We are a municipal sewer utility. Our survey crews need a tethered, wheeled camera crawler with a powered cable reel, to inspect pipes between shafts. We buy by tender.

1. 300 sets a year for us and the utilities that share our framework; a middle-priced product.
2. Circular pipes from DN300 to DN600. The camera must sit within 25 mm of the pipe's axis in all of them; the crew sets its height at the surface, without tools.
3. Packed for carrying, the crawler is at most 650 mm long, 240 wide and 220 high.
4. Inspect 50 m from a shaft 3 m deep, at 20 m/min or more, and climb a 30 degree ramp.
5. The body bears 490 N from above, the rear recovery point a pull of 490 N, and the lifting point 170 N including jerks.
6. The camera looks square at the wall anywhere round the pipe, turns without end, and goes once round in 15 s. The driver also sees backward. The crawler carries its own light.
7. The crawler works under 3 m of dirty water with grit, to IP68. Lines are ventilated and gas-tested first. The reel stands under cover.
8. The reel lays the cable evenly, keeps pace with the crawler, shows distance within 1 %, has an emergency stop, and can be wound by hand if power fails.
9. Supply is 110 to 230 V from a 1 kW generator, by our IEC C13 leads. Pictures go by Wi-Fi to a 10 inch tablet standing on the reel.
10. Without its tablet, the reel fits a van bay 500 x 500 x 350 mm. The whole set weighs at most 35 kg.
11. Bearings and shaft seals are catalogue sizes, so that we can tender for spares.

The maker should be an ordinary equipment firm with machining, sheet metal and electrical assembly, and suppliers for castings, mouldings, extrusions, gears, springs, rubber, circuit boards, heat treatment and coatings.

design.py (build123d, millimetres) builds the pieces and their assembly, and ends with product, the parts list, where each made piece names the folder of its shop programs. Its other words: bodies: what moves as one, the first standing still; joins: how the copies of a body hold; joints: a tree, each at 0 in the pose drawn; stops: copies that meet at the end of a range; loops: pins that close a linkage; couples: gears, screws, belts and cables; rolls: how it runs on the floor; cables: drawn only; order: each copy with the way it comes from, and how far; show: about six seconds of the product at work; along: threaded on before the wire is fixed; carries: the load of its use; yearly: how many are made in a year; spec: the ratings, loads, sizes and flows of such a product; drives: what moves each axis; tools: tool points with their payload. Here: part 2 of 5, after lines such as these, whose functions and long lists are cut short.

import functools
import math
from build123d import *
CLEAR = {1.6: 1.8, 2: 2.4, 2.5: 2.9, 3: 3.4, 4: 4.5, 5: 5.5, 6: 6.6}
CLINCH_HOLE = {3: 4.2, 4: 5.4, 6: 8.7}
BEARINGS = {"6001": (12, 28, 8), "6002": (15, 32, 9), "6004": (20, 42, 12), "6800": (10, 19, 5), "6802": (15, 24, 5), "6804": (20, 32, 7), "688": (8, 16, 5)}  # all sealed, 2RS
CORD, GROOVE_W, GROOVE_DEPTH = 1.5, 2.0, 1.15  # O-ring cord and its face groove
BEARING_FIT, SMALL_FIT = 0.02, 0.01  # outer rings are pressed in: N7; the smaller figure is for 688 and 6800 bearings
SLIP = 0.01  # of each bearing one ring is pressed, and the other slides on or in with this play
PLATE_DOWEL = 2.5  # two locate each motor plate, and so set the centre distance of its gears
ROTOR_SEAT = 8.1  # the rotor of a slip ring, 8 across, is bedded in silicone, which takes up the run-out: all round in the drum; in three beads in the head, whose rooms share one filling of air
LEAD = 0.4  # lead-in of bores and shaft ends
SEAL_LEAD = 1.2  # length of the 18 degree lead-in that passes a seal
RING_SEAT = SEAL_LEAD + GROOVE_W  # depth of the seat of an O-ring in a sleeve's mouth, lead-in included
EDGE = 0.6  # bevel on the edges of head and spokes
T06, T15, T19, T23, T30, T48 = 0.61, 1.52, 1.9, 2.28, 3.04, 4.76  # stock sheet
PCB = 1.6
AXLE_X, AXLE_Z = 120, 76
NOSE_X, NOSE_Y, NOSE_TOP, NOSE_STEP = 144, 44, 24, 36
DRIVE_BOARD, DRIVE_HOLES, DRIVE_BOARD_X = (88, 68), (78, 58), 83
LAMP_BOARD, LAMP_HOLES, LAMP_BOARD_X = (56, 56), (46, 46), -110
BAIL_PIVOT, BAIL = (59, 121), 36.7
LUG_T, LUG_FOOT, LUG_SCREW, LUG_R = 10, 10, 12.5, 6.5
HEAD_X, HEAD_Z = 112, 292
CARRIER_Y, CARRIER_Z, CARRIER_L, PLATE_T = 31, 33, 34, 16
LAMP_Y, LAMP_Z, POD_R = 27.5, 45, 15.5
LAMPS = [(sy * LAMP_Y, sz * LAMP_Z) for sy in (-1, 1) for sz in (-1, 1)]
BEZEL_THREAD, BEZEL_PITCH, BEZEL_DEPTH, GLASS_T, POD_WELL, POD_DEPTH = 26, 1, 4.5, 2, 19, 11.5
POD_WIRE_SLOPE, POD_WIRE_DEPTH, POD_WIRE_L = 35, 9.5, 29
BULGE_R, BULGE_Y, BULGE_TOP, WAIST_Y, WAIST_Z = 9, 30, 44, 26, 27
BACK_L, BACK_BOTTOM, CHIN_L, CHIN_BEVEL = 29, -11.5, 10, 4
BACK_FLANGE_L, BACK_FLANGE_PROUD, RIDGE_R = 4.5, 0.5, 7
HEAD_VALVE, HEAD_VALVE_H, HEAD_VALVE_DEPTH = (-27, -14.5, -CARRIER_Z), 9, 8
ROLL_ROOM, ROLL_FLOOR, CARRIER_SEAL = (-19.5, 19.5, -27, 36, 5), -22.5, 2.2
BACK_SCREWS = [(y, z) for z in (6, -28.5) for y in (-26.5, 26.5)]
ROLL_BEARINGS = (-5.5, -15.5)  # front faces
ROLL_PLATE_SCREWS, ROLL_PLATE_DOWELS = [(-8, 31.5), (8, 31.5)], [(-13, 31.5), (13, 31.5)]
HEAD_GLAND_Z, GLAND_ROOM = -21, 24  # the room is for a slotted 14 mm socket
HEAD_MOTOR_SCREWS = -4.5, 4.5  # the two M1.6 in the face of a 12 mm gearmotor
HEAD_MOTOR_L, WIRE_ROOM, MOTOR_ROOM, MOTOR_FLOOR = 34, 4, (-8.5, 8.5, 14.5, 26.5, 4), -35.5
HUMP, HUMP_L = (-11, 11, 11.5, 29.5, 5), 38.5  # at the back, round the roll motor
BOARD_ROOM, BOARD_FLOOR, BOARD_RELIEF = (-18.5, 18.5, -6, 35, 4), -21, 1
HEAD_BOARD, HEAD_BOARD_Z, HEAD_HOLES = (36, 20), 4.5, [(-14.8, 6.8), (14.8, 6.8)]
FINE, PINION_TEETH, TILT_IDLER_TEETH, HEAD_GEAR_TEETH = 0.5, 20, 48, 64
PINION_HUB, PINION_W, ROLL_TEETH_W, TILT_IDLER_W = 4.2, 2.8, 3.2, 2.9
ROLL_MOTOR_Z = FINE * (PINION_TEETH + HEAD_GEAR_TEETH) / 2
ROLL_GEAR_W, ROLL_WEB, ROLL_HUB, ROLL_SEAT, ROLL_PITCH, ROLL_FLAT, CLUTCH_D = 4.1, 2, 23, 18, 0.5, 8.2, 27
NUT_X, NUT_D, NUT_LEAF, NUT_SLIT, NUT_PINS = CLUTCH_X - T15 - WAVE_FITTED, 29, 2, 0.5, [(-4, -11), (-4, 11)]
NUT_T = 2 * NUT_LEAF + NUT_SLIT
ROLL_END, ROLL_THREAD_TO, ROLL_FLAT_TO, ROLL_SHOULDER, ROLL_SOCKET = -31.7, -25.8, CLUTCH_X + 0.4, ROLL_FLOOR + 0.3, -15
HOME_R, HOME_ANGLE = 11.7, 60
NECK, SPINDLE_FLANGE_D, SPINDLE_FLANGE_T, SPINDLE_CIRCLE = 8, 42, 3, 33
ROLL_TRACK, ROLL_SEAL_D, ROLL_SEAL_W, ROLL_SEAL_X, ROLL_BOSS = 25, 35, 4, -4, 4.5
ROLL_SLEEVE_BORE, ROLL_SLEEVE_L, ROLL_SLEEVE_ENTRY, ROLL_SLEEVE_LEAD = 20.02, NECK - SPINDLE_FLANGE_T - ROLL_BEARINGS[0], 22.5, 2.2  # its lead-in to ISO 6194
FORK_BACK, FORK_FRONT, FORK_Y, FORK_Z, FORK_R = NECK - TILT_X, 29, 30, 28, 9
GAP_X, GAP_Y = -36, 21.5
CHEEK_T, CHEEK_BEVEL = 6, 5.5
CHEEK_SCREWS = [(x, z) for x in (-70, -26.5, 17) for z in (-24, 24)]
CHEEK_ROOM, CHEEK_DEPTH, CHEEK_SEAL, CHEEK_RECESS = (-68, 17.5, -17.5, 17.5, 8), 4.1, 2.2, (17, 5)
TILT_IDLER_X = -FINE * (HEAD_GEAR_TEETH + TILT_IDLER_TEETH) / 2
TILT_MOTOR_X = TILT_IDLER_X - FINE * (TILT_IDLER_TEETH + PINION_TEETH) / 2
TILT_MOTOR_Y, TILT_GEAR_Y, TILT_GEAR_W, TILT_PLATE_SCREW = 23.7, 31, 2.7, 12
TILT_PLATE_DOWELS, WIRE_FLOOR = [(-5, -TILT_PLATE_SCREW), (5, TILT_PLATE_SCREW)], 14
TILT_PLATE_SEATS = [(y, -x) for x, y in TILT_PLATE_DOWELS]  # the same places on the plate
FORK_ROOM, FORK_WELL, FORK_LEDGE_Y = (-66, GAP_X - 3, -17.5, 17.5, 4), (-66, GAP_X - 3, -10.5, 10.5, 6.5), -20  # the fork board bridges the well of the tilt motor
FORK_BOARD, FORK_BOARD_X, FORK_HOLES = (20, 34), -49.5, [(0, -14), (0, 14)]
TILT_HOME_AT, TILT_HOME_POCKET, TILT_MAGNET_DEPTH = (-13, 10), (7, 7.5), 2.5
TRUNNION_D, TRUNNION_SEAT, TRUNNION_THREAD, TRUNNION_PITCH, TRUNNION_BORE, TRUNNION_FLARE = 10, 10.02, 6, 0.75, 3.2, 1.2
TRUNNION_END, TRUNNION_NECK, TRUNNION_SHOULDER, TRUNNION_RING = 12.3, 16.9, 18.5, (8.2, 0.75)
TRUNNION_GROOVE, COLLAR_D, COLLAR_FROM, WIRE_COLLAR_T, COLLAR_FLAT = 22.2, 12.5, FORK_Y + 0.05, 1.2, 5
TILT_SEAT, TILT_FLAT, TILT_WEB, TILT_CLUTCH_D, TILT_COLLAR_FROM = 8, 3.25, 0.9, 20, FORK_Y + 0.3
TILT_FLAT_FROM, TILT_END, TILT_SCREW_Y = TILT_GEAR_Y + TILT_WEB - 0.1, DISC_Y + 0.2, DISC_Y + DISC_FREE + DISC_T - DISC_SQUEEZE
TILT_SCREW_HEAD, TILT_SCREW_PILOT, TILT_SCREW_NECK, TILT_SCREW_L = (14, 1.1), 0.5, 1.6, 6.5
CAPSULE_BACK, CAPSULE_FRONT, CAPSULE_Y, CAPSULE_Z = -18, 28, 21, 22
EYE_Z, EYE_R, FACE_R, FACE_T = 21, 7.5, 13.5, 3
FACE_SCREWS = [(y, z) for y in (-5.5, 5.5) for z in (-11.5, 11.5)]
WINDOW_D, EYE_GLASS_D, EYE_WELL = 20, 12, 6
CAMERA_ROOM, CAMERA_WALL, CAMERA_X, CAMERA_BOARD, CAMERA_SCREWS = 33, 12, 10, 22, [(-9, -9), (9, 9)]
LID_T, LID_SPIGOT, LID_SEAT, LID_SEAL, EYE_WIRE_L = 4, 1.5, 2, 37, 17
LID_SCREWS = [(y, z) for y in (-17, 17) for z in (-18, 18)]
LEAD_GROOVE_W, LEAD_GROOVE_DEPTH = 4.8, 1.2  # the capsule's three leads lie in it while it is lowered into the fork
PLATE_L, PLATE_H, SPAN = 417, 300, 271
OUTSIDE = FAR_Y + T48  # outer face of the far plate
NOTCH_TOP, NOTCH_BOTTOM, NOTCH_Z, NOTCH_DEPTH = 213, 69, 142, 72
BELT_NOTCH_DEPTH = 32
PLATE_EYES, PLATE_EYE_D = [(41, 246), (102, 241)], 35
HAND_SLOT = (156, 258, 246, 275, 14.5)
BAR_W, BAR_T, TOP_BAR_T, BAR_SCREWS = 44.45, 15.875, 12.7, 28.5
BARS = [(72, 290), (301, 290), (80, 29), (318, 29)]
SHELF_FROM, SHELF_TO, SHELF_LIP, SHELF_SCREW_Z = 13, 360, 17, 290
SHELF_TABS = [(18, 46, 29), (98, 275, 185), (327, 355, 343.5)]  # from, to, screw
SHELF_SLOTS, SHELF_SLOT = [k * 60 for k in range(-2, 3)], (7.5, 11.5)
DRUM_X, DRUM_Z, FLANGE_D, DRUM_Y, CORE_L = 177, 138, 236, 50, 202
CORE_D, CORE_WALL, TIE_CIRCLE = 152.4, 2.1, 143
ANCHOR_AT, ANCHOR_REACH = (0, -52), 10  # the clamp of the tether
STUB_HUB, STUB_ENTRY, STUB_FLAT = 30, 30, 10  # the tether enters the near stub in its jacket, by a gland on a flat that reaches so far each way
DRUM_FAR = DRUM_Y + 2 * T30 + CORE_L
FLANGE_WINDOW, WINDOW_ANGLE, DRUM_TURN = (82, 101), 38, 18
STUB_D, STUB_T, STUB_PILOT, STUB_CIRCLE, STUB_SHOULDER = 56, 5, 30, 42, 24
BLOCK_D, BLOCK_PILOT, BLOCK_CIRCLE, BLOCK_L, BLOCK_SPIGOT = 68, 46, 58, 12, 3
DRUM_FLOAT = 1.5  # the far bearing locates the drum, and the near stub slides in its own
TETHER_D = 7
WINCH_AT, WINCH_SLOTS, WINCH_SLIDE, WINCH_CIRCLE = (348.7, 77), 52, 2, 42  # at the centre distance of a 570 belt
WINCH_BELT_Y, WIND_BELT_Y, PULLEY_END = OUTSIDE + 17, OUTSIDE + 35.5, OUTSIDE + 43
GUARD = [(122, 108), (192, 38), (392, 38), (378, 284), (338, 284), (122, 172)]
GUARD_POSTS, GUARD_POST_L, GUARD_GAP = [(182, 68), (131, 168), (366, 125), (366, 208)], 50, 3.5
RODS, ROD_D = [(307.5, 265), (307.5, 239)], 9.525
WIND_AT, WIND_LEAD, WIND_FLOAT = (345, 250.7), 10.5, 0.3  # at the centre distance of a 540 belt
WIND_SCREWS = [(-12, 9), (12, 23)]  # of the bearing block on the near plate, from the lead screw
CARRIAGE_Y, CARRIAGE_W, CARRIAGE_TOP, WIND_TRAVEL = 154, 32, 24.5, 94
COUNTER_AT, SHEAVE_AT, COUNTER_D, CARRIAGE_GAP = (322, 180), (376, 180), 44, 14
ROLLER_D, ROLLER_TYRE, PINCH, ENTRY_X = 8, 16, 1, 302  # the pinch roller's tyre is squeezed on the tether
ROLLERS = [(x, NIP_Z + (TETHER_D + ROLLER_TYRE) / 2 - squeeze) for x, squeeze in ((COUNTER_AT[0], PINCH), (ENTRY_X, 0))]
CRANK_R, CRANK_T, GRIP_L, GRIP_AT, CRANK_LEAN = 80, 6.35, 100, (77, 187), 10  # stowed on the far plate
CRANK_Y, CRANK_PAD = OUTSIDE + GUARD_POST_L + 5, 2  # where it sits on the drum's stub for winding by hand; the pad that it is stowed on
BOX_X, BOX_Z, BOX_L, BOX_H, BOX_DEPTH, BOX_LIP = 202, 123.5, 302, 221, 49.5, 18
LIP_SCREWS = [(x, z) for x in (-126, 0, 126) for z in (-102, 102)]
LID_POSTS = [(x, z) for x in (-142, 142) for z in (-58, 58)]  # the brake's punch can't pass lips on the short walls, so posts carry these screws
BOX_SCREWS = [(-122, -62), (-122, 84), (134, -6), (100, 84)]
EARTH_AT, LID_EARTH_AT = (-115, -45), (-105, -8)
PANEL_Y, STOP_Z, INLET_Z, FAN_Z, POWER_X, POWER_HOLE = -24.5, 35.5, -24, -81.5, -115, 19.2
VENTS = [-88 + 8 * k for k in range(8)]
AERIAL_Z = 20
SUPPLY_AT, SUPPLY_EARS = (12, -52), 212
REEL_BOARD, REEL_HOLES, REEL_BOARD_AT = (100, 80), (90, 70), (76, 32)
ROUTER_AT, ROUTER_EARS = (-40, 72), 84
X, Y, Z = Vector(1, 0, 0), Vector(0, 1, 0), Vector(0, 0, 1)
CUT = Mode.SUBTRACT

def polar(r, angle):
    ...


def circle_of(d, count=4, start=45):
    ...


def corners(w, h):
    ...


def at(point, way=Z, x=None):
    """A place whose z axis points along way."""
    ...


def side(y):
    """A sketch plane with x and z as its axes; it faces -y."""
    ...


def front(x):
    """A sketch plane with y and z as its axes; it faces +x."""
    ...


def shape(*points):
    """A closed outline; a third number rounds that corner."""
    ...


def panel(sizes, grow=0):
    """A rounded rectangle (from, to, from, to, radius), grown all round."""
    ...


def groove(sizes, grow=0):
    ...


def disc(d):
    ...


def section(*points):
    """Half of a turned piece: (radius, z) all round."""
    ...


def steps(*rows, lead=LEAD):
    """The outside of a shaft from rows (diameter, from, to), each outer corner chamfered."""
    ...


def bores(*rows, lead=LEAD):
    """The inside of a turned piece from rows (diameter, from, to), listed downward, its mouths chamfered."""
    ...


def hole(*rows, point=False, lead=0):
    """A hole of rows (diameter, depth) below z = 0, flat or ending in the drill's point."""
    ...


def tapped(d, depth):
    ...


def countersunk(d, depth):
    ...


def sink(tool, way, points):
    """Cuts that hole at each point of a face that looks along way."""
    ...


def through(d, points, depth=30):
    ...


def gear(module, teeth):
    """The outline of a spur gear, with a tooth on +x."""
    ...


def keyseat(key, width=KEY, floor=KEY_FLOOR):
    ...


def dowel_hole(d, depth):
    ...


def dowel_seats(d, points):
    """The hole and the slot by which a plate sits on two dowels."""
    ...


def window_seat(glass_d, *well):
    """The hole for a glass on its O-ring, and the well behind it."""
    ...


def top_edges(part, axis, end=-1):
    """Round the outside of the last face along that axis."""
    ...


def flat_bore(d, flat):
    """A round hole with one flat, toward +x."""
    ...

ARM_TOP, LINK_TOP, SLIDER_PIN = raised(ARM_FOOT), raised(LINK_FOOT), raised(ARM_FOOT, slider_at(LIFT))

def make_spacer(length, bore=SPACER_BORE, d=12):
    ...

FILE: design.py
def make_bail_bracket():
    """Origin on the pivot."""
    base, half = AXLE_Z + NOSE_TOP - BAIL_PIVOT[1], LUG_SCREW + 4
    with BuildPart() as p:
        extrude(side(0) * shape((-half, base), (half, base), (half, base + LUG_FOOT), (LUG_R, base + LUG_FOOT, 2.5), (LUG_R, LUG_R, LUG_R - 0.5), (-LUG_R, LUG_R, LUG_R - 0.5),
                                (-LUG_R, base + LUG_FOOT, 2.5), (-half, base + LUG_FOOT)), LUG_T / 2, both=True)
        sink(hole((4, LUG_T)), Y, [(0, LUG_T / 2, 0)])
        sink(hole((CLEAR[4], LUG_FOOT)), Z, [(s * LUG_SCREW, 0, base + LUG_FOOT) for s in (-1, 1)])
    return p.part


# ================================================================ lamp carrier
def carrier_section():
    """The rear housing's body, with a waist under its bulge."""
    half = [(CARRIER_Y, -CARRIER_Z, 3), (CARRIER_Y, WAIST_Z - 4.5, 3), (WAIST_Y, WAIST_Z, 3.3), (BULGE_Y, WAIST_Z + 4.5, 5), (BULGE_Y, BULGE_TOP, BULGE_R)]
    return shape(*half, *((-y, z, r) for y, z, r in half[::-1]))


def shoulder_section():
    """The lamp housing's body, with square shoulders and a narrower ridge."""
    half = [(CARRIER_Y, -CARRIER_Z, 3), (CARRIER_Y, CARRIER_Z, 1.5), (WAIST_Y, CARRIER_Z, 3.3), (WAIST_Y, BULGE_TOP, RIDGE_R)]
    return shape(*half, *((-y, z, r) for y, z, r in half[::-1]))


def back_flange():
    y, proud = CARRIER_Y + BACK_FLANGE_PROUD, BACK_FLANGE_PROUD
    half = [(y, -CARRIER_Z - proud, 3 + proud), (y, BULGE_TOP + proud, BULGE_R + y - BULGE_Y)]
    return shape(*half, *((-y, z, r) for y, z, r in half[::-1]))


def lamp_plate():
    with BuildSketch() as s:
        add(shape((-CARRIER_Y, -LAMP_Z + 6), (CARRIER_Y, -LAMP_Z + 6), (CARRIER_Y, BULGE_TOP), (-CARRIER_Y, BULGE_TOP)))
        with Locations(*LAMPS):
            Circle(POD_R)
        fillet([v for v in s.vertices() if abs(v.X) < CARRIER_Y + 0.1], 8)
    return s.sketch


def pod_wire(y, z):
    """Where the slanted wire hole of a lamp begins, and its way in."""
    inward, (run, drop) = Vector(0, -y, -z).normalized(), polar(1, POD_WIRE_SLOPE)
    way = inward * run - X * drop
    return Vector(-POD_WIRE_DEPTH, y, z) + inward * (POD_WELL / 2) - way * 3, way


def make_lamp_housing():
    glass = BEZEL_DEPTH + GLASS_T
    with BuildPart() as p:
        extrude(front(0) * lamp_plate(), -PLATE_T)
        extrude(front(-PLATE_T) * shoulder_section(), PLATE_T - CARRIER_L)
        chamfer(top_edges(p, Axis.X) + top_edges(p, Axis.X, 0), EDGE)
        sink(hole((BEZEL_THREAD, BEZEL_DEPTH + 0.5), (BEZEL_THREAD - BEZEL_PITCH, glass), (23, glass + GROOVE_DEPTH), (POD_WELL, POD_DEPTH)), X, [(0, y, z) for y, z in LAMPS])  # M26 x 1
        add(at(HEAD_VALVE, -Z) * hole((8, HEAD_VALVE_DEPTH + 1)), mode=CUT)  # M8 x 1 for the fill valve
        # a boss for the two seals, which the spindle's flange shields from grit; seats for two 6804 bearings, room for the roll gears
        extrude(front(0) * disc(SPINDLE_FLANGE_D), ROLL_BOSS)
        sink(hole((ROLL_SEAL_D, ROLL_BOSS - ROLL_SEAL_X), lead=LEAD), X, [(ROLL_BOSS, 0, 0)])
        sink(hole((32 - BEARING_FIT, ROLL_SEAL_X + 7 - ROLL_BEARINGS[0]), (28, ROLL_SEAL_X - ROLL_BEARINGS[1]), lead=LEAD), X, [(ROLL_SEAL_X, 0, 0)])
        extrude(front(-CARRIER_L) * panel(ROLL_ROOM), T15, mode=CUT)
        extrude(front(-CARRIER_L) * panel((*ROLL_ROOM[:3], 27.5, ROLL_ROOM[4])), CARRIER_L + ROLL_FLOOR, mode=CUT)
        sink(hole((32 - BEARING_FIT, 7), lead=LEAD), -X, [(ROLL_FLOOR, 0, 0)])
        extrude(front(-CARRIER_L) * groove(ROLL_ROOM, CARRIER_SEAL), GROOVE_DEPTH, mode=CUT)
        sink(tapped(3, 7), -X, [(-CARRIER_L, y, z) for y, z in BACK_SCREWS])
        sink(tapped(2.5, 5.5), -X, [(T15 - CARRIER_L, y, z) for y, z in ROLL_PLATE_SCREWS])
        sink(dowel_hole(PLATE_DOWEL, 5), -X, [(T15 - CARRIER_L, y, z) for y, z in ROLL_PLATE_DOWELS])
        for s in (-1, 1):
            sink(tapped(5, 7.3), s * Y, [(LINK_TOP[0] - HEAD_X, s * CARRIER_Y, LINK_TOP[1] - HEAD_Z)])
        for y, z in LAMPS:
            start, way = pod_wire(y, z)
            add(Location(Plane(start, z_dir=-way)) * hole((2.5, POD_WIRE_L)), mode=CUT)
    return p.part


def board_relief():
    """Under the head board, which rests on its lower edge and round its two screws."""
    _, side_wall, floor, roof, r = BOARD_ROOM
    half = [(side_wall, floor + 1.5, r), (side_wall, 8, r), (11.5, 8), (11.5, roof, r)]
    return shape(*half, *((-y, *rest) for y, *rest in half[::-1]))


def make_rear_housing():
    """x = 0 is the face against the lamp housing."""
    with BuildPart() as p:
        extrude(front(0) * back_flange(), -BACK_FLANGE_L)
        chamfer(top_edges(p, Axis.X), EDGE)
        extrude(front(-BACK_FLANGE_L) * carrier_section(), BACK_FLANGE_L - BACK_L)
        extrude(side(0) * shape((-CHIN_L, BACK_BOTTOM), (CHIN_BEVEL - BACK_L, BACK_BOTTOM), (-BACK_L - 1, BACK_BOTTOM + CHIN_BEVEL + 1), (-BACK_L - 1, -CARRIER_Z - 1), (-CHIN_L, -CARRIER_Z - 1)), CARRIER_Y + 1, both=True, mode=CUT)
        # room for the gland's socket, the hump, rooms for wires, head board and roll motor
        extrude(front(-CHIN_L) * Pos(0, HEAD_GLAND_Z) * disc(GLAND_ROOM), -BACK_L, mode=CUT)
        extrude(front(-BACK_L) * panel(HUMP), BACK_L - HUMP_L)
        for outline, floor in ((panel(ROLL_ROOM), -WIRE_ROOM), (panel(BOARD_ROOM), BOARD_FLOOR), (board_relief(), BOARD_FLOOR - BOARD_RELIEF), (panel(MOTOR_ROOM), MOTOR_FLOOR)):
            extrude(front(0) * outline, floor, dir=X, mode=CUT)
        sink(tapped(2, 4.2), X, [(BOARD_FLOOR, y, HEAD_BOARD_Z + z) for y, z in HEAD_HOLES])
        sink(hole((CLEAR[3], BACK_L)), X, [(0, y, z) for y, z in BACK_SCREWS])
        sink(hole((12, CHIN_L)), -X, [(-CHIN_L, 0, HEAD_GLAND_Z)])  # M12 x 1.5 for the gland
        for s in (-1, 1):
            sink(tapped(5, 7.3), s * Y, [(ARM_TOP[0] - HEAD_X + CARRIER_L, s * CARRIER_Y, ARM_TOP[1] - HEAD_Z)])
    return p.part


BEZEL_NOTCHES, BEZEL_NOTCH, BEZEL_FACE, BEZEL_RELIEF = circle_of(26.6, 4, 75), (2, 1), 2.5, (-1.4, 0.2)


def make_bezel():
    """Holds the glass; its polished cone is the reflector."""
    r, (low, high) = BEZEL_THREAD / 2, BEZEL_RELIEF
    with BuildPart() as p:
        revolve(section((9.5, -BEZEL_DEPTH), (r - 0.5, -BEZEL_DEPTH), (r, 0.5 - BEZEL_DEPTH), (r, low), (r - 0.8, low), (r - 0.8, high), (POD_R - 0.5, high),
                        (POD_R - 0.5, BEZEL_FACE - LEAD), (POD_R - 0.5 - LEAD, BEZEL_FACE), (r, BEZEL_FACE), (9.5, -2.5)), Axis.Z)
        sink(hole(BEZEL_NOTCH, point=True), Z, [(x, y, BEZEL_FACE) for x, y in BEZEL_NOTCHES])  # for a pin spanner
    return p.part


def make_spindle():
    """z along the roll axis, from the lamp plate's face. Its end is threaded M18 x 0.5."""
    r, flange = ROLL_SEAT / 2, NECK - SPINDLE_FLANGE_T
    with BuildPart() as p:
        outside = steps((ROLL_SEAT, ROLL_END, ROLL_SHOULDER), (20 - SLIP, ROLL_SHOULDER, flange), (SPINDLE_FLANGE_D, flange, NECK), (15.96, NECK, NECK + 4))
        outside = [(radius, ROLL_SHOULDER + SEAL_LEAD if z == ROLL_SHOULDER + LEAD else z) for radius, z in outside]
        revolve(section(*outside, *bores((13, ROLL_END, ROLL_SOCKET), (ROTOR_SEAT, ROLL_SOCKET, NECK + 4))), Axis.Z)
        extrude(front(ROLL_FLAT) * shape((-r, ROLL_END), (r, ROLL_END), (r, ROLL_FLAT_TO), (-r, ROLL_FLAT_TO)), 2, mode=CUT)
        sink(countersunk(3, SPINDLE_FLANGE_T), -Z, [(x, y, flange) for x, y in circle_of(SPINDLE_CIRCLE)])
    return p.part


def make_roll_sleeve():
    """The hardened and plunge-ground track of both roll seals, clamped between the spindle's flange and the bearing's inner ring."""
    r, bore, ring, seat = ROLL_TRACK / 2, ROLL_SLEEVE_BORE / 2, ROLL_SLEEVE_BORE / 2 + GROOVE_DEPTH, ROLL_SLEEVE_L - RING_SEAT
    with BuildPart() as p:
        revolve(section((bore, 0), (ROLL_SLEEVE_ENTRY / 2, 0), (r, ROLL_SLEEVE_LEAD), (r, ROLL_SLEEVE_L),
                        (ring + LEAD, ROLL_SLEEVE_L), (ring, ROLL_SLEEVE_L - SEAL_LEAD), (ring, seat), (bore, seat)), Axis.Z)
    return p.part


def make_roll_spacer():  # between the inner rings, so that the clutch's spring doesn't load the balls
    return make_spacer(ROLL_BEARINGS[0] - BEARINGS["6804"][2] - ROLL_BEARINGS[1], 20.1, 23.5)


def make_roll_gear():
    """z runs back from the bearing; the clutch plate lies in its dish."""
    with BuildPart() as p:
        extrude(disc(ROLL_HUB), ROLL_WEB)
        extrude(Plane.XY.offset(ROLL_GEAR_W) * gear(FINE, HEAD_GEAR_TEETH), -ROLL_TEETH_W)
        sink(hole((CLUTCH_D + 0.6, ROLL_GEAR_W - ROLL_WEB), (ROLL_SEAT + 0.03, ROLL_GEAR_W)), Z, [(0, 0, ROLL_GEAR_W)])
    return p.part


def make_clutch_plate():  # it turns with the spindle, so that a slipping gear can't turn the nut
    with BuildPart() as p:
        extrude(disc(CLUTCH_D), T15)
        extrude(flat_bore(ROLL_SEAT + 0.2, ROLL_FLAT + 0.05), T15, dir=Z, mode=CUT)
    return p.part


def make_clutch_nut():
    """A set screw spreads its slit half, which locks the thread. It carries the home magnet, whose angle to upright is stored once it is locked."""
    with BuildPart() as p:
        revolve(section(*steps((NUT_D, 0, NUT_T), lead=0.2), *bores((ROLL_SEAT, 0, NUT_T), lead=0)), Axis.Z)
        extrude(Plane.XY.offset(NUT_LEAF) * shape((0, -NUT_D), (NUT_D, -NUT_D), (NUT_D, NUT_D), (0, NUT_D)), NUT_SLIT, mode=CUT)
        sink(hole((2, NUT_LEAF)), Z, [(HOME_R, 0, NUT_T)])
        sink(hole((3.1, 2)), Z, [(-HOME_R, 0, NUT_T)])
        sink(hole((2.5, 2.5), point=True), Z, [(x, y, NUT_T) for x, y in NUT_PINS])  # for a pin spanner
    return p.part


def make_head_pinion():
    with BuildPart() as p:
        extrude(disc(8), PINION_HUB)
        extrude(Plane.XY.offset(PINION_HUB) * gear(FINE, PINION_TEETH), PINION_W)
        through(3.02, [(0, 0)])
        sink(hole((2, 4)), X, [(4, 0, PINION_HUB / 2)])
    return p.part


def motor_holes(x, y):
    """Of a 12 mm gearmotor: its boss, and two M1.6 at 9."""
    through(4.02, [(x, y)])
    through(CLEAR[1.6], [(x + dx, y) for dx in HEAD_MOTOR_SCREWS])


def make_roll_plate():
    with BuildPart() as p:
        half = [(13, -9, 4), (13, 25), (16.5, 28.5, 2), (16.5, 35.5, 3)]
        extrude(shape(*half, *((-x, *rest) for x, *rest in half[::-1])), T15)
        motor_holes(0, ROLL_MOTOR_Z)
        through(12.52, [(0, 0)])
        extrude(dowel_seats(PLATE_DOWEL, ROLL_PLATE_DOWELS), T15, mode=CUT)
        through(1.6, [(-9.5, 0), (9.5, 0)])
        through(CLEAR[2.5], ROLL_PLATE_SCREWS)
    return p.part


# ================================================================ fork and camera
def fork_outline():
    return shape((FORK_BACK, -FORK_Z, 2), (FORK_FRONT, -FORK_Z, FORK_R), (FORK_FRONT, FORK_Z, FORK_R), (FORK_BACK, FORK_Z, 2))


def make_fork():
    with BuildPart() as p:
        extrude(side(0) * fork_outline(), FORK_Y, both=True)
        extrude(panel((GAP_X, FORK_FRONT + 10, -GAP_Y, GAP_Y, 6.5)), FORK_Z, both=True, mode=CUT)
        # rooms for the fork board and the tilt motor; 6800 bearings over O-rings; the pocket of the home switch
        extrude(side(-FORK_Y) * panel(FORK_ROOM), -FORK_Y - FORK_LEDGE_Y, mode=CUT)
        extrude(side(-FORK_Y) * panel(FORK_WELL), -FORK_Y - WIRE_FLOOR, mode=CUT)
        sink(tapped(2, 4.2), -Y, [(FORK_BOARD_X + x, FORK_LEDGE_Y, z) for x, z in FORK_HOLES])
        extrude(side(FORK_Y) * panel((TILT_MOTOR_X - 8, TILT_MOTOR_X + 8, -17, 17, 3)), FORK_Y - TILT_MOTOR_Y, mode=CUT)
        extrude(side(FORK_Y) * panel((TILT_MOTOR_X - 6, TILT_MOTOR_X + 6, -7.5, 7.5, 2.5)), FORK_Y - WIRE_FLOOR + 0.5, mode=CUT)
        sink(tapped(2.5, 5.3), Y, [(TILT_MOTOR_X, TILT_MOTOR_Y, s * TILT_PLATE_SCREW) for s in (-1, 1)])
        sink(dowel_hole(PLATE_DOWEL, 5), Y, [(TILT_MOTOR_X + x, TILT_MOTOR_Y, -z) for x, z in TILT_PLATE_DOWELS])
        sink(hole(TILT_HOME_POCKET), -Y, [(TILT_HOME_AT[0], -FORK_Y, TILT_HOME_AT[1])])
        sink(dowel_hole(3, 4.8), Y, [(TILT_IDLER_X, FORK_Y, 0)])
        for s in (-1, 1):
            sink(hole((19 - SMALL_FIT, 5), (15, 5.3), (TRUNNION_D + 0.2, 9), lead=0.3), s * Y, [(0, s * FORK_Y, 0)])
            extrude(side(s * TRUNNION_GROOVE) * disc(TRUNNION_D + 2 * GROOVE_DEPTH), -s * GROOVE_W, mode=CUT)
            sink(tapped(2.5, 5.2), s * Y, [(x, s * FORK_Y, z) for x, z in CHEEK_SCREWS])
        sink(hole((19.6, GROOVE_DEPTH), (16, 12)), -X, [(FORK_BACK, 0, 0)])
        sink(tapped(3, 6), -X, [(FORK_BACK, y, z) for y, z in circle_of(SPINDLE_CIRCLE)])
    return p.part


def make_fork_cover():
    with BuildPart() as p:
        extrude(fork_outline(), CHEEK_T)
        chamfer(top_edges(p, Axis.Z), EDGE)
        extrude(side(0) * shape((FORK_FRONT - CHEEK_BEVEL, CHEEK_T), (FORK_FRONT, CHEEK_T), (FORK_FRONT, CHEEK_T - CHEEK_BEVEL)), FORK_Z, both=True, mode=CUT)
        extrude(panel(CHEEK_ROOM), CHEEK_DEPTH, mode=CUT)
        sink(hole(CHEEK_RECESS), -Z, [(0, 0, 0)])
        extrude(groove(CHEEK_ROOM, CHEEK_SEAL), GROOVE_DEPTH, mode=CUT)
        sink(hole((5.2, 2.5), (CLEAR[2.5], CHEEK_T)), Z, [(x, y, CHEEK_T) for x, y in CHEEK_SCREWS])
    return p.part


def make_tilt_plate():
    with BuildPart() as p:
        extrude(panel((-16.5, 16.5, -7.5, 7.5, 3)), T15)
        motor_holes(0, 0)
        through(CLEAR[2.5], [(-TILT_PLATE_SCREW, 0), (TILT_PLATE_SCREW, 0)])
        extrude(dowel_seats(PLATE_DOWEL, TILT_PLATE_SEATS), T15, mode=CUT)
    return p.part


def make_tilt_idler():
    with BuildPart() as p:
        extrude(gear(FINE, TILT_IDLER_TEETH), TILT_IDLER_W)
        extrude(disc(7), FORK_Y + 0.1 - TILT_GEAR_Y)
        through(3.03, [(0, 0)])
    return p.part


def make_tilt_gear():
    with BuildPart() as p:
        extrude(gear(FINE, HEAD_GEAR_TEETH), TILT_GEAR_W)
        sink(hole((TILT_CLUTCH_D + 0.6, TILT_GEAR_W - TILT_WEB), (TILT_SEAT + 0.03, TILT_GEAR_W)), Z, [(0, 0, TILT_GEAR_W)])
    return p.part


def trunnion(collar_end):
    """The outside up to the collar; z is the distance from the head's middle. Its M6 x 0.75 goes into the capsule at 1.5 N m."""
    r, thread_r, relief, collar = (TRUNNION_D - SLIP) / 2, TRUNNION_THREAD / 2, TRUNNION_THREAD / 2 - 0.5, COLLAR_D / 2
    return [(thread_r - LEAD, TRUNNION_END), (thread_r, TRUNNION_END + LEAD), (thread_r, TRUNNION_NECK), (relief, TRUNNION_NECK + 0.5), (relief, TRUNNION_SHOULDER),
            (r - LEAD, TRUNNION_SHOULDER), (r, TRUNNION_SHOULDER + SEAL_LEAD), (r, COLLAR_FROM), (collar, COLLAR_FROM), (collar, collar_end)]


def make_wire_trunnion():
    """The wires pass through it, over a flared mouth."""
    end, bore = COLLAR_FROM + WIRE_COLLAR_T, TRUNNION_BORE / 2
    with BuildPart() as p:
        revolve(section(*trunnion(end), (bore + TRUNNION_FLARE, end), (bore, end - TRUNNION_FLARE), (bore, TRUNNION_END + LEAD), (bore + LEAD, TRUNNION_END)), Axis.Z)
        for s in (-1, 1):
            extrude(front(s * COLLAR_FLAT) * shape((-5, COLLAR_FROM), (5, COLLAR_FROM), (5, end), (-5, end)), s * 2, dir=X, mode=CUT)
    return p.part


def make_drive_trunnion():
    r, collar = TILT_SEAT / 2, TILT_CLUTCH_D / 2
    with BuildPart() as p:
        revolve(section((0, TRUNNION_END), *trunnion(TILT_COLLAR_FROM), (collar, TILT_COLLAR_FROM), (collar, TILT_GEAR_Y), (r, TILT_GEAR_Y), (r, TILT_END - 0.15), (r - 0.15, TILT_END), (0, TILT_END)), Axis.Z)
        for s in (-1, 1):
            extrude(front(s * TILT_FLAT) * shape((-r, TILT_FLAT_FROM), (r, TILT_FLAT_FROM), (r, TILT_END), (-r, TILT_END)), s * 2, dir=X, mode=CUT)
        sink(tapped(4, TILT_SCREW_L + 0.5), Z, [(0, 0, TILT_END)])
        through(2, circle_of(TILT_CLUTCH_D - 4.5, 2, 90), TILT_END)  # for a pin spanner
    return p.part


def make_tilt_clutch_plate():  # it turns with the trunnion, so that a slipping gear can't turn the screw
    with BuildPart() as p:
        extrude(disc(TILT_CLUTCH_D), T06)
        with BuildSketch():
            Circle(TILT_SEAT / 2 + 0.1)
            Rectangle(2 * TILT_FLAT + 0.1, TILT_CLUTCH_D, mode=Mode.INTERSECT)
        extrude(amount=T06, mode=CUT)
    return p.part

def make_tilt_clutch_screw():
    """M4, held as set by thread locker; its pilot centres the springs. z = 0 is the face that bears on them."""
    d, t = TILT_SCREW_HEAD
    with BuildPart() as p:
        revolve(section((0, -TILT_SCREW_L), *steps((4, -TILT_SCREW_L, -TILT_SCREW_NECK), (3, -TILT_SCREW_NECK, -TILT_SCREW_PILOT), lead=0.3)[:-2], (1.5, -TILT_SCREW_PILOT),
                        *steps((TILT_SEAT, -TILT_SCREW_PILOT, 0), (d, 0, t), lead=0.15), (0, t)), Axis.Z)
        through(1.5, circle_of(d - 3.5, 2, 0))  # for a pin spanner
    return p.part


def capsule_section():
    with BuildSketch() as s:
        RectangleRounded(2 * CAPSULE_Y, 2 * CAPSULE_Z, 4)
        with Locations((0, EYE_Z), (0, -EYE_Z)):
            Circle(EYE_R)
        fillet([v for v in s.vertices() if abs(v.X) < EYE_R + 0.1], 7)
    return s.sketch


def camera_room():
    """Round, but for the two walls that hold the trunnions."""
    with BuildSketch() as s:
        Circle(CAMERA_ROOM / 2 - 0.25)
        Rectangle(2 * CAMERA_WALL, 2 * CAMERA_ROOM, mode=Mode.INTERSECT)
        fillet([v for v in s.vertices() if abs(v.X) > CAMERA_WALL - 0.1], 6.5)
    return s.sketch


def make_capsule():
    with BuildPart() as p:
        extrude(front(CAPSULE_BACK) * capsule_section(), CAPSULE_FRONT - CAPSULE_BACK)
        chamfer(top_edges(p, Axis.X), EDGE)
        for z, glass_d, well in ((0, WINDOW_D, (15, CAPSULE_FRONT - CAMERA_X)), (EYE_Z, EYE_GLASS_D, (7, EYE_WELL)), (-EYE_Z, EYE_GLASS_D, (7, EYE_WELL))):
            sink(window_seat(glass_d, well), X, [(CAPSULE_FRONT, 0, z)])
        sink(tapped(1.6, 3.6), X, [(CAPSULE_FRONT, y, z) for y, z in FACE_SCREWS])
        # the camera's room, the seats of lid, trunnions and home magnet, the groove for the leads
        sink(hole((CAMERA_ROOM, LID_SEAT), lead=LEAD), -X, [(CAPSULE_BACK, 0, 0)])
        extrude(front(CAPSULE_BACK) * camera_room(), CAMERA_X - CAPSULE_BACK, mode=CUT)
        extrude(front(CAPSULE_BACK) * (disc(LID_SEAL + GROOVE_W) - disc(LID_SEAL - GROOVE_W)), GROOVE_DEPTH, mode=CUT)
        sink(tapped(2.5, 5), -X, [(CAPSULE_BACK, y, z) for y, z in LID_SCREWS])
        sink(tapped(2, 4.2), -X, [(CAMERA_X, y, z) for y, z in CAMERA_SCREWS])
        sink(hole((3.1, TILT_MAGNET_DEPTH)), -Y, [(TILT_HOME_AT[0], -CAPSULE_Y, TILT_HOME_AT[1])])
        extrude(side(-CAPSULE_Y) * shape(*((s * LEAD_GROOVE_W / 2, z) for s, z in ((-1, -CAPSULE_Z), (1, -CAPSULE_Z), (1, 0), (-1, 0)))), -LEAD_GROOVE_DEPTH, mode=CUT)
        pilot = CAPSULE_Y - TRUNNION_SHOULDER
        for s in (-1, 1):
            sink(hole((TRUNNION_SEAT, pilot), (TRUNNION_RING[0], pilot + TRUNNION_RING[1]), (TRUNNION_THREAD, CAPSULE_Y - CAMERA_WALL + 1), lead=0.3), s * Y, [(0, s * CAPSULE_Y, 0)])
            start, way = eye_wire(s)
            add(Location(Plane(start, z_dir=-way)) * hole((2, EYE_WIRE_L)), mode=CUT)
    return p.part


def eye_wire(s):
    """Where the slanted wire hole of a side LED begins, and its way in: from the notch of the LED's board to beside the camera's."""
    run, drop = polar(1, 20)
    way = Vector(-run, 0, -s * drop)
    return Vector(CAPSULE_FRONT - EYE_WELL, 0, s * (EYE_Z - 2.7)) - way * 2.5, way


def make_capsule_lid():
    with BuildPart() as p:
        extrude(panel((-CAPSULE_Y, CAPSULE_Y, -CAPSULE_Z, CAPSULE_Z, 4)), LID_T)
        extrude(disc(CAMERA_ROOM - 0.1), -LID_SPIGOT)
        sink(hole((5.2, 2.5), (CLEAR[2.5], LID_T)), Z, [(x, y, LID_T) for x, y in LID_SCREWS])
    return p.part


def make_faceplate():
    with BuildPart() as p:
        with BuildSketch() as s:
            Circle(FACE_R)
            with Locations((0, EYE_Z), (0, -EYE_Z)):
                Circle(EYE_R)
            Rectangle(2 * EYE_R - 1, 2 * EYE_Z)
            add(shape((-11, -7), (-EYE_R, -EYE_Z), (EYE_R, -EYE_Z), (11, -7), (11, 7), (EYE_R, EYE_Z), (-EYE_R, EYE_Z), (-11, 7)))
        extrude(amount=FACE_T)
        chamfer(top_edges(p, Axis.Z), EDGE)
        sink(hole((15, FACE_T), lead=1), Z, [(0, 0, FACE_T)])
        sink(hole((7.5, FACE_T), lead=0.8), Z, [(0, s * EYE_Z, FACE_T) for s in (-1, 1)])
        sink(hole((3.6, 1), (CLEAR[1.6], FACE_T)), Z, [(x, y, FACE_T) for x, y in FACE_SCREWS])
    return p.part


# ================================================================ circuit boards
def make_board(size, holes, d=3.2):
    with BuildPart() as p:
        extrude(panel((-size[0] / 2, size[0] / 2, -size[1] / 2, size[1] / 2, 3)), PCB)
        through(d, holes)
    return p.part


def make_head_board():
    return make_board(HEAD_BOARD, HEAD_HOLES, 2.2)


def make_fork_board():
    return make_board(FORK_BOARD, FORK_HOLES, 2.2)


def make_drive_board():
    return make_board(DRIVE_BOARD, corners(*DRIVE_HOLES))


def make_lamp_board():
    return make_board(LAMP_BOARD, corners(*LAMP_HOLES))


def make_reel_board():
    return make_board(REEL_BOARD, corners(*REEL_HOLES))


# ================================================================ reel frame
def bar_holes(bars=BARS):
    return [(x + s * BAR_SCREWS / 2, z) for x, z in bars for s in (-1, 1)]


def round_about(centre, points):
    return [(centre[0] + u, centre[1] + v) for u, v in points]


SUPPLY_SCREWS = round_about(SUPPLY_AT, [(-SUPPLY_EARS / 2, 0), (SUPPLY_EARS / 2, 0)])
ROUTER_SCREWS = round_about(ROUTER_AT, [(-ROUTER_EARS / 2, 0), (ROUTER_EARS / 2, 0)])
BOX_FIXINGS = [*BOX_SCREWS, *SUPPLY_SCREWS, *ROUTER_SCREWS]
WINCH_SCREWS = round_about(WINCH_AT, corners(WINCH_SLOTS, WINCH_SLOTS))
CRANK_STOW = round_about(GRIP_AT, [polar(CRANK_R, CRANK_LEAN - 90)])[0]
LEAD_GLANDS = [(340, 135.5), (340, 159.5)]  # M12 x 1.5, from the box to the winch and the counter


def make_reel_plate(near):
    """Its x and y are the reel's x and z. The second notch is shallower beside the belts."""
    notch = lambda depth: [(0, NOTCH_TOP, 6), (depth, NOTCH_Z, 28), (0, NOTCH_BOTTOM, 6), (0, 15, 4), (15, 0, 4)]
    second = notch(NOTCH_DEPTH if near else BELT_NOTCH_DEPTH)[::-1]
    with BuildPart() as p:
        extrude(shape((0, PLATE_H, 12), *notch(NOTCH_DEPTH), *((PLATE_L - x, z, r) for x, z, r in second), (PLATE_L, PLATE_H - 50, 6), (PLATE_L - 55, PLATE_H, 6)), T48)
        extrude(panel(HAND_SLOT), T48, mode=CUT)
        through(PLATE_EYE_D, PLATE_EYES)
        through(CLEAR[6], bar_holes())
        through(CLEAR[5], RODS)
        through(CLEAR[4], [(x, SHELF_SCREW_Z) for _, _, x in SHELF_TABS] + round_about((DRUM_X, DRUM_Z), circle_of(BLOCK_CIRCLE)))
        through(BLOCK_PILOT + 0.3, [(DRUM_X, DRUM_Z)])
        through(4, round_about(WIND_AT, [(x if near else -x, z) for x, z in WIND_SCREWS]))
        if near:
            through(4, round_about((BOX_X, BOX_Z), BOX_FIXINGS))
            through(3, round_about((BOX_X, BOX_Z), LID_POSTS))
            through(12, LEAD_GLANDS)
        else:  # for winch motor, lead screw, belt guard and stowed crank
            through(53 + 2 * WINCH_SLIDE, [WINCH_AT])
            through(4, WINCH_SCREWS)
            through(12.2, [WIND_AT])
            through(3, GUARD_POSTS)
            through(CLINCH_HOLE[6], [CRANK_STOW])
    return p.part


def make_near_plate():
    return make_reel_plate(True)


def make_far_plate():
    return make_reel_plate(False)


def make_cross_bar(thickness, feet=False):
    with BuildPart() as p:
        Box(BAR_W, SPAN, thickness)
        for s in (-1, 1):
            sink(tapped(6, 13), s * Y, [(x, s * SPAN / 2, 0) for x in (-BAR_SCREWS / 2, BAR_SCREWS / 2)])
            if feet:
                sink(tapped(5, 9.5), -Z, [(0, s * (SPAN - FOOT_W) / 2, -thickness / 2)])
    return p.part


def make_top_bar():
    return make_cross_bar(TOP_BAR_T)


def make_floor_bar():
    return make_cross_bar(BAR_T, True)


FOOT_W, FOOT_H, FLUTE_R, FLUTE_DEPTH = 16, BARS[2][1] - BAR_T / 2, 7, 1.8


def make_foot():
    with BuildPart() as p:
        extrude(panel((-22, 22, -FOOT_W / 2, FOOT_W / 2, 3)), FOOT_H)
        through(2 * FLUTE_R, [(0, s * (FOOT_W / 2 + FLUTE_R - FLUTE_DEPTH)) for s in (-1, 1)])
        sink(hole((9.5, FOOT_H - 12), (CLEAR[5], FOOT_H)), -Z, [(0, 0, 0)])
    return p.part


def fold(u, v, length, su, sv):
    """The section of a flange in 1.52 sheet: from the flat round the outer corner (u, v), and on along v."""
    t = T15
    return shape((u - su * 3 * t, v), (u, v, 2 * t), (u, v + sv * length), (u - su * t, v + sv * length), (u - su * t, v + sv * t, t), (u - su * 3 * t, v + sv * t))


SHELF_LIP_HALF = SPAN / 2 - 2 * T15


def make_shelf():
    """Origin in its top face, midway between the plates."""
    bend = 2 * T15
    with BuildPart() as p:
        extrude(shape((SHELF_FROM + bend, -SHELF_LIP_HALF), (SHELF_TO - bend, -SHELF_LIP_HALF), (SHELF_TO - bend, SHELF_LIP_HALF), (SHELF_FROM + bend, SHELF_LIP_HALF)), -T15)
        for x, s in ((SHELF_FROM, -1), (SHELF_TO, 1)):
            extrude(side(0) * fold(x, 0, SHELF_LIP, s, -1), SHELF_LIP_HALF, both=True)
        for y in SHELF_SLOTS:
            extrude(front(SHELF_FROM) * panel((y - 5, y + 5, -SHELF_SLOT[1], -SHELF_SLOT[0], 1)), T15, mode=CUT)
        for s in (-1, 1):
            for x0, x1, screw in SHELF_TABS:
                extrude(front(x0) * fold(s * SPAN / 2, 0, SHELF_LIP, s, -1), x1 - x0)
                sink(hole((CLINCH_HOLE[4], T15)), s * Y, [(screw, s * SPAN / 2, SHELF_SCREW_Z - PLATE_H)])
    return p.part


# ================================================================ drum: z along its axis, from the near plate's outside
def make_drum_flange():
    inner, outer = FLANGE_WINDOW
    with BuildPart() as p:
        extrude(disc(FLANGE_D), T30)
        with BuildSketch() as windows:
            Circle(outer)
            Circle(inner, mode=CUT)
            add([shape((0, 0), polar(2 * outer, 60 * k + WINDOW_ANGLE / 2), polar(2 * outer, 60 * k + 60 - WINDOW_ANGLE / 2)) for k in range(6)], mode=CUT)
            fillet(windows.vertices(), 5)
        extrude(amount=T30, mode=CUT)
        through(STUB_PILOT + 0.3, [(0, 0)])
        through(CLINCH_HOLE[4], [*circle_of(STUB_CIRCLE), ANCHOR_AT])
        through(CLEAR[5], circle_of(TIE_CIRCLE))
    return p.part


def make_drum_core():
    with BuildPart() as p:
        extrude(disc(CORE_D) - disc(CORE_D - 2 * CORE_WALL), CORE_L)
    return p.part


NEAR_STUB_END, STUB_GLAND = BLOCK_SPIGOT - 12, (-STUB_SHOULDER / 2, 0, STUB_ENTRY)


def make_near_stub():
    """The tether's jacket ends inside it, behind the gland, and the cores run on to the slip ring."""
    end, shoulder, hub, flange = NEAR_STUB_END, BLOCK_SPIGOT + DRUM_FLOAT, STUB_ENTRY - STUB_FLAT, DRUM_Y - STUB_T
    with BuildPart() as p:
        outside = steps((20 - SLIP, end, shoulder), (STUB_SHOULDER, shoulder, hub), (STUB_HUB, hub, flange), (STUB_D, flange, DRUM_Y), (STUB_PILOT, DRUM_Y, DRUM_Y + 3))
        revolve(section((0, end), *outside, (0, DRUM_Y + 3)), Axis.Z)
        sink(hole((ROTOR_SEAT, STUB_ENTRY - end), point=True, lead=LEAD), -Z, [(0, 0, end)])
        extrude(front(STUB_GLAND[0]) * Pos(0, STUB_ENTRY) * shape(*((u * STUB_HUB, v * STUB_FLAT) for u, v in ((-1, -1), (1, -1), (1, 1), (-1, 1)))), -STUB_HUB, mode=CUT)
        sink(hole((12, 8.5), (10.5, 13), point=True), -X, [STUB_GLAND])  # M12 x 1.5
        through(CLEAR[4], circle_of(STUB_CIRCLE), DRUM_Y)
    return p.part


DRUM_KEY, DRUM_KEY_FLOOR, DRUM_CLIP = (OUTSIDE + 29 - DRUM_FAR, 25), 6.5, PULLEY_END + 0.1 - DRUM_FAR
DRUM_KEYWAY, CRANK_FLAT, FAR_STUB_THREAD, FAR_STUB_BORE = (6, 2.8), 7, 19.5, (14, 32)


def make_far_stub():
    """z from the far flange. It carries both pulleys, and ends in two flats for the crank."""
    bearing, crank = OUTSIDE - BLOCK_SPIGOT - DRUM_FAR, CRANK_Y - DRUM_FAR
    end = crank + CRANK_T - 0.3
    with BuildPart() as p:
        revolve(section((0, -3), *steps((STUB_PILOT, -3, 0), (STUB_D, 0, STUB_T), (STUB_SHOULDER, STUB_T, bearing), (20 - SLIP, bearing, end)), (0, end)), Axis.Z)
        extrude(Plane.XY.offset(DRUM_CLIP) * (disc(21) - disc(19)), 1.3, mode=CUT)
        extrude(keyseat(DRUM_KEY, 6, DRUM_KEY_FLOOR), 4, mode=CUT)
        for s in (-1, 1):
            extrude(Plane.XY.offset(crank) * shape((-11, s * CRANK_FLAT), (11, s * CRANK_FLAT), (11, s * 11), (-11, s * 11)), CRANK_T, mode=CUT)
        sink(tapped(6, FAR_STUB_THREAD), Z, [(0, 0, end)])
        sink(hole(FAR_STUB_BORE, point=True), -Z, [(0, 0, -3)])  # to lighten it
        through(CLEAR[4], circle_of(STUB_CIRCLE), STUB_T)
    return p.part


def make_pulley_spacer():  # from the bearing's inner ring to the drum pulley
    return make_spacer(WINCH_BELT_Y - 1.5 - (OUTSIDE + 12 - BLOCK_SPIGOT), 20.5, 26)


def make_drum_bearing_block():  # for a 6004 bearing
    with BuildPart() as p:
        revolve(section(*steps((BLOCK_PILOT, -BLOCK_SPIGOT, 0), (BLOCK_D, 0, BLOCK_L)), *bores((42 - BEARING_FIT, -BLOCK_SPIGOT, 12 - BLOCK_SPIGOT), (34, 12 - BLOCK_SPIGOT, BLOCK_L))), Axis.Z)
        through(4, circle_of(BLOCK_CIRCLE))
    return p.part


def make_crank():
    with BuildPart() as p:
        with BuildSketch():
            Circle(17)
            add(panel((-10, CRANK_R + 10, -10, 10, 10)))
        extrude(amount=CRANK_T)
        with BuildSketch():
            Circle(10.15)
            Rectangle(22, 2 * CRANK_FLAT + 0.3, mode=Mode.INTERSECT)
        extrude(amount=CRANK_T, mode=CUT)
        through(6, [(CRANK_R, 0)])
    return p.part


GRIP_SEAT = 79.5


def make_grip():
    with BuildPart() as p:
        revolve(section((4.1, 0), (7, 0), (7, 4), (10, 14), (10, GRIP_L - 2), (8, GRIP_L), (7, GRIP_L), (7, GRIP_SEAT), (4.1, GRIP_SEAT)), Axis.Z)
    return p.part


# ================================================================ winch and level wind
def make_winch_plate():
    """It slides on its slots to tension the belt."""
    half = WINCH_SLOTS / 2 + 9
    with BuildPart() as p:
        extrude(panel((-half, half, -half, half, 7)), T48)
        through(32.3, [(0, 0)])
        through(CLEAR[5], circle_of(WINCH_CIRCLE, 4, 0))
        with BuildSketch():
            with Locations(*corners(WINCH_SLOTS, WINCH_SLOTS)):
                SlotCenterToCenter(2 * WINCH_SLIDE, CLEAR[4])
        extrude(amount=T48, mode=CUT)
    return p.part


GUARD_WALL, GUARD_HOLES = T15 + GUARD_POST_L - GUARD_GAP, [(23, [(DRUM_X, DRUM_Z)]), (CLEAR[3], GUARD_POSTS)]


def guard_face():
    """The flat of the belt guard, up to where its bends begin."""
    return Face(shape(*GUARD).outer_wire().offset_2d(-2 * T15, Kind.INTERSECTION))


def guard_edges():
    """Middle, way out and length of each wall, which leaves a relief at both corners."""
    face = guard_face()
    for edge in face.edges():
        out = (edge % 0.5).cross(Z)
        yield edge @ 0.5, out if out.dot(edge @ 0.5 - face.center()) > 0 else -out, edge.length - 2 * T15


def make_belt_guard():
    """Its x and y are the reel's x and z; its walls just clear the screw heads on the plate, with a gap that no fingertip enters (ISO 13857)."""
    with BuildPart() as p:
        extrude(guard_face(), T15, dir=Z)
        for middle, out, length in guard_edges():
            extrude(Plane(middle, x_dir=out, z_dir=out.cross(Z)) * fold(2 * T15, 0, GUARD_WALL, 1, 1), length / 2, both=True)
        for d, points in GUARD_HOLES:
            sink(hole((d, T15)), Z, [(x, y, T15) for x, y in points])
    return p.part


def make_guide_rod():
    with BuildPart() as p:
        extrude(disc(ROD_D), SPAN)
        sink(tapped(5, 9), Z, [(0, 0, SPAN)])
        sink(tapped(5, 9), -Z, [(0, 0, 0)])
    return p.part


WIND_BLOCK_HOLES = [(x, -z) for x, z in WIND_SCREWS]


def make_wind_block():  # for a 688 bearing
    with BuildPart() as p:
        extrude(shape((-18, 11, 10), (-18, -14, 6), (4, -29, 6), (18, -29, 6), (18, 11, 10)), 8)
        sink(hole((16 - SMALL_FIT, 5), (12.5, 8), lead=0.3), Z, [(0, 0, 8)])
        through(CLEAR[4], WIND_BLOCK_HOLES)
    return p.part


CARRIAGE_SLOT, NUT_SEAT = ROLLERS[1][1] - WIND_AT[1] + ROLLER_TYRE / 2 + 1, 26.1
CARRIAGE_BOX = (ENTRY_X - 8 - WIND_AT[0], SHEAVE_AT[0] + 11 - WIND_AT[0], COUNTER_AT[1] - 13 - WIND_AT[1])  # its two ends and its foot


def make_carriage():
    """Its x and y are the reel's x and z, from the lead screw."""
    rel = lambda *points: round_about((-WIND_AT[0], -WIND_AT[1]), points)
    (entry, leave, foot), (counter,) = CARRIAGE_BOX, rel(COUNTER_AT)
    with BuildPart() as p:
        extrude(shape((entry, CARRIAGE_TOP, 8), (entry, -42, 8), (entry + 14, foot, 8), (leave, foot, 8), (leave, foot + 24, 8), (19, -20, 8), (19, CARRIAGE_TOP, 12)), CARRIAGE_W / 2, both=True)
        extrude(shape((entry, foot), (leave, foot), (leave, CARRIAGE_SLOT), (entry, CARRIAGE_SLOT)), CARRIAGE_GAP / 2, both=True, mode=CUT)
        for d, points in ((ROD_D + 0.175, rel(*RODS)), (NUT_SEAT, [(0, 0)]), (6.1, rel(COUNTER_AT, SHEAVE_AT)), (4, rel(*ROLLERS))):
            sink(hole((d, CARRIAGE_W)), Z, [(x, y, CARRIAGE_W / 2) for x, y in points])
        sink(hole((3, (CARRIAGE_W - CARRIAGE_GAP) / 2)), Z, [(counter[0] + s * 10, counter[1], CARRIAGE_W / 2) for s in (-1, 1)])
        sink(hole((CLEAR[4], CARRIAGE_TOP - 10)), Y, [(0, CARRIAGE_TOP, 0)])  # for the screw that holds the nut
    return p.part


COUNTER_GROOVE = TETHER_D / 2 + 0.5


def make_counting_wheel():
    """The straight tether rolls on the floor of its groove: 138.2 mm a turn. A second one is the sheave over which the tether leaves."""
    r, half = COUNTER_D / 2, CARRIAGE_GAP / 2 - 0.3
    with BuildPart() as p:
        revolve(section((r + 4, -half), (r + 4, -COUNTER_GROOVE), (r, -COUNTER_GROOVE), (r, COUNTER_GROOVE), (r + 4, COUNTER_GROOVE), (r + 4, half), *bores((6.03, -half, half), lead=0.3)), Axis.Z)
    return p.part


def make_pinch_roller():
    half = CARRIAGE_GAP / 2 - 0.3
    with BuildPart() as p:
        revolve(section(*steps((ROLLER_D, -half, half)), *bores((4.1, -half, half), lead=0)), Axis.Z)
    return p.part


# ================================================================ power box: x and y are the reel's x and z from its middle, z is outward
BOX_CORNER, BOX_RELIEF, BOX_SEAM = 2 * T15, 0.5, 0.2  # beside the bends, top and bottom lap over the end walls; the seams are filled with sealant under the paint
BOX_INSIDE = (BOX_L / 2 - T15 - BOX_SEAM, BOX_H / 2 - T15 - BOX_SEAM)
BOX_BACK_HOLES = [
    (BLOCK_D + 2, [(DRUM_X - BOX_X, DRUM_Z - BOX_Z)]), (12.2, round_about((-BOX_X, -BOX_Z), bar_holes(BARS[2:]))), (13, round_about((-BOX_X, -BOX_Z), LEAD_GLANDS)),
    (CLEAR[4], BOX_FIXINGS), (CLEAR[3], LID_POSTS), (4, [EARTH_AT]), (CLINCH_HOLE[3], round_about(REEL_BOARD_AT, corners(*REEL_HOLES)))]


def panel_cutouts():
    """In the narrow face, as (height, depth): a 22 mm stop button, an IEC 60320 C14 inlet with fuse and screws at 40, a 40 mm fan with screws at 32."""
    depth = -PANEL_Y
    with BuildSketch() as s:
        with Locations((STOP_Z, depth)):
            Circle(22.3 / 2)
        with Locations((INLET_Z, depth)):
            RectangleRounded(28, 31, 2)
            with Locations((-20, 0), (20, 0)):
                Circle(CLEAR[3] / 2)
        with Locations((FAN_Z, depth)):
            Circle(18)
            with Locations(*corners(32, 32)):
                Circle(CLEAR[3] / 2)
    return s.sketch


def rear_cutouts():  # air outlets and the aerial's socket
    with BuildSketch() as s:
        with Locations(*((z, -PANEL_Y) for z in VENTS)):
            SlotOverall(26, 3, rotation=90)
        with Locations((AERIAL_Z, 38)):
            Circle(3.25)
    return s.sketch


def box_wall(edge, s):
    """The section of a long wall with its lip for the lid."""
    t, d = T15, BOX_DEPTH
    return shape((s * (edge - 3 * t), 0), (s * edge, 0, 2 * t), (s * edge, d, 2 * t), (s * (edge - BOX_LIP), d), (s * (edge - BOX_LIP), d - t), (s * (edge - t), d - t, t), (s * (edge - t), t, t), (s * (edge - 3 * t), t))


def make_power_box():
    half_l, half_h, lap = BOX_L / 2 - BOX_CORNER, BOX_H / 2 - BOX_CORNER, BOX_CORNER + BOX_RELIEF
    upright = lambda edge, s, depth: shape((edge, lap), (edge, depth), (edge - s * T15, depth), (edge - s * T15, lap))
    with BuildPart() as p:
        extrude(shape((-half_l, -half_h), (half_l, -half_h), (half_l, half_h), (-half_l, half_h)), T15)
        for s in (-1, 1):
            extrude(side(0) * fold(s * BOX_L / 2, 0, BOX_DEPTH, s, 1), half_h, both=True)
            extrude(front(0) * box_wall(BOX_H / 2, s), half_l, both=True)
            extrude(side(0) * upright(s * BOX_L / 2, s, BOX_DEPTH), BOX_INSIDE[1], both=True)
            extrude(front(0) * (box_wall(BOX_H / 2, s) & shape((-BOX_H, lap), (BOX_H, lap), (BOX_H, BOX_DEPTH), (-BOX_H, BOX_DEPTH))), BOX_INSIDE[0], both=True)
            extrude(front(0) * upright(s * BOX_H / 2, s, BOX_DEPTH - lap), BOX_L / 2, both=True)
        for d, points in BOX_BACK_HOLES:
            sink(hole((d, T15)), Z, [(x, y, T15) for x, y in points])
        sink(hole((CLINCH_HOLE[3], T15)), Z, [(x, y, BOX_DEPTH) for x, y in LIP_SCREWS])
        extrude(front(-BOX_L / 2) * panel_cutouts(), T15, mode=CUT)
        extrude(front(BOX_L / 2) * rear_cutouts(), -T15, mode=CUT)
        sink(hole((POWER_HOLE, T15)), Y, [(POWER_X, BOX_H / 2, -PANEL_Y)])
    return p.part


def make_box_lid():
    with BuildPart() as p:
        extrude(panel((-BOX_L / 2, BOX_L / 2, -BOX_H / 2, BOX_H / 2, 3)), T15)
        through(CLEAR[3], LIP_SCREWS + LID_POSTS)
        through(4, [LID_EARTH_AT])  # for the earth stud, whose flush head is painted over
    return p.part


# ================================================================ standard parts
HEADS = {"ISO4762": {2: (3.8, 2), 2.5: (4.5, 2.5), 3: (5.5, 3), 4: (7, 4), 5: (8.5, 5)}, "ISO7380": {3: (5.7, 1.65), 4: (7.6, 2.2), 5: (9.5, 2.75), 6: (10.5, 3.3)},
         "ISO7045": {1.6: (3.2, 1.3), 2: (4, 1.6), 2.5: (5, 2.1), 3: (5.6, 2.4)}}
NUTS = {("ISO7040", 8): (13, 6.8, 9.2), ("ISO7040", 5): (8, 4.7, 6.2), ("ISO4032", 3): (5.5, 2.4, 2.4), ("ISO4032", 4): (7, 3.2, 3.2), ("DIN1587", 4): (7, 3.2, 8)}


def hexagon(across):
    return shape(*circle_of(across / math.cos(math.pi / 6), 6, 0))


@functools.cache
def make_screw(standard, d, length):
    r, top = d / 2, 0
    with BuildPart() as p:
        if standard in ("ISO4026", "ROD"):
            head = [(r, 0)]
        elif standard == "ISO10642":
            head = [(r, -0.62 * d), (1.12 * d, 0)]
        else:
            across, top = HEADS[standard][d]
            crown = [(across / 2, 0.9 * top), (0.45 * across, top)] if standard == "ISO4762" else [(across / 2, 0.25 * top), (0.42 * across, 0.65 * top), (0.25 * across, top)]
            head = [(r, 0), (across / 2, 0), *crown]
        revolve(section((0, -length), (0.76 * r, -length), (r, 0.24 * r - length), *head, (0, top)), Axis.Z)
        if standard != "ROD":
            extrude(Plane.XY.offset(top) * hexagon(d * (0.8 if standard == "ISO4762" else 0.5)), -0.4 * d, mode=CUT)
    return p.part


@functools.cache
def make_nut(standard, d):
    across, flats, height = NUTS[standard, d]
    with BuildPart() as p:
        extrude(hexagon(across), flats)
        if height > flats:
            revolve(section((0, flats), (0.47 * across, flats), (0.47 * across, (flats + height) / 2), (0.4 * across if standard == "ISO7040" else 1, height), (0, height)), Axis.Z)
        extrude(disc(d), 0.6 * height if standard == "DIN1587" else height, mode=CUT)
    return p.part


@functools.cache
def make_ring(bore, d, length):
    """Washers, glasses, pins and sleeves."""
    with BuildPart() as p:
        extrude(disc(d) - disc(bore) if bore else disc(d), length)
    return p.part


@functools.cache
def make_bearing(name, inner):
    bore, d, width = BEARINGS[name]
    return make_ring(bore, bore + 0.32 * (d - bore), width) if inner else make_ring(bore + 0.355 * (d - bore), d, width)
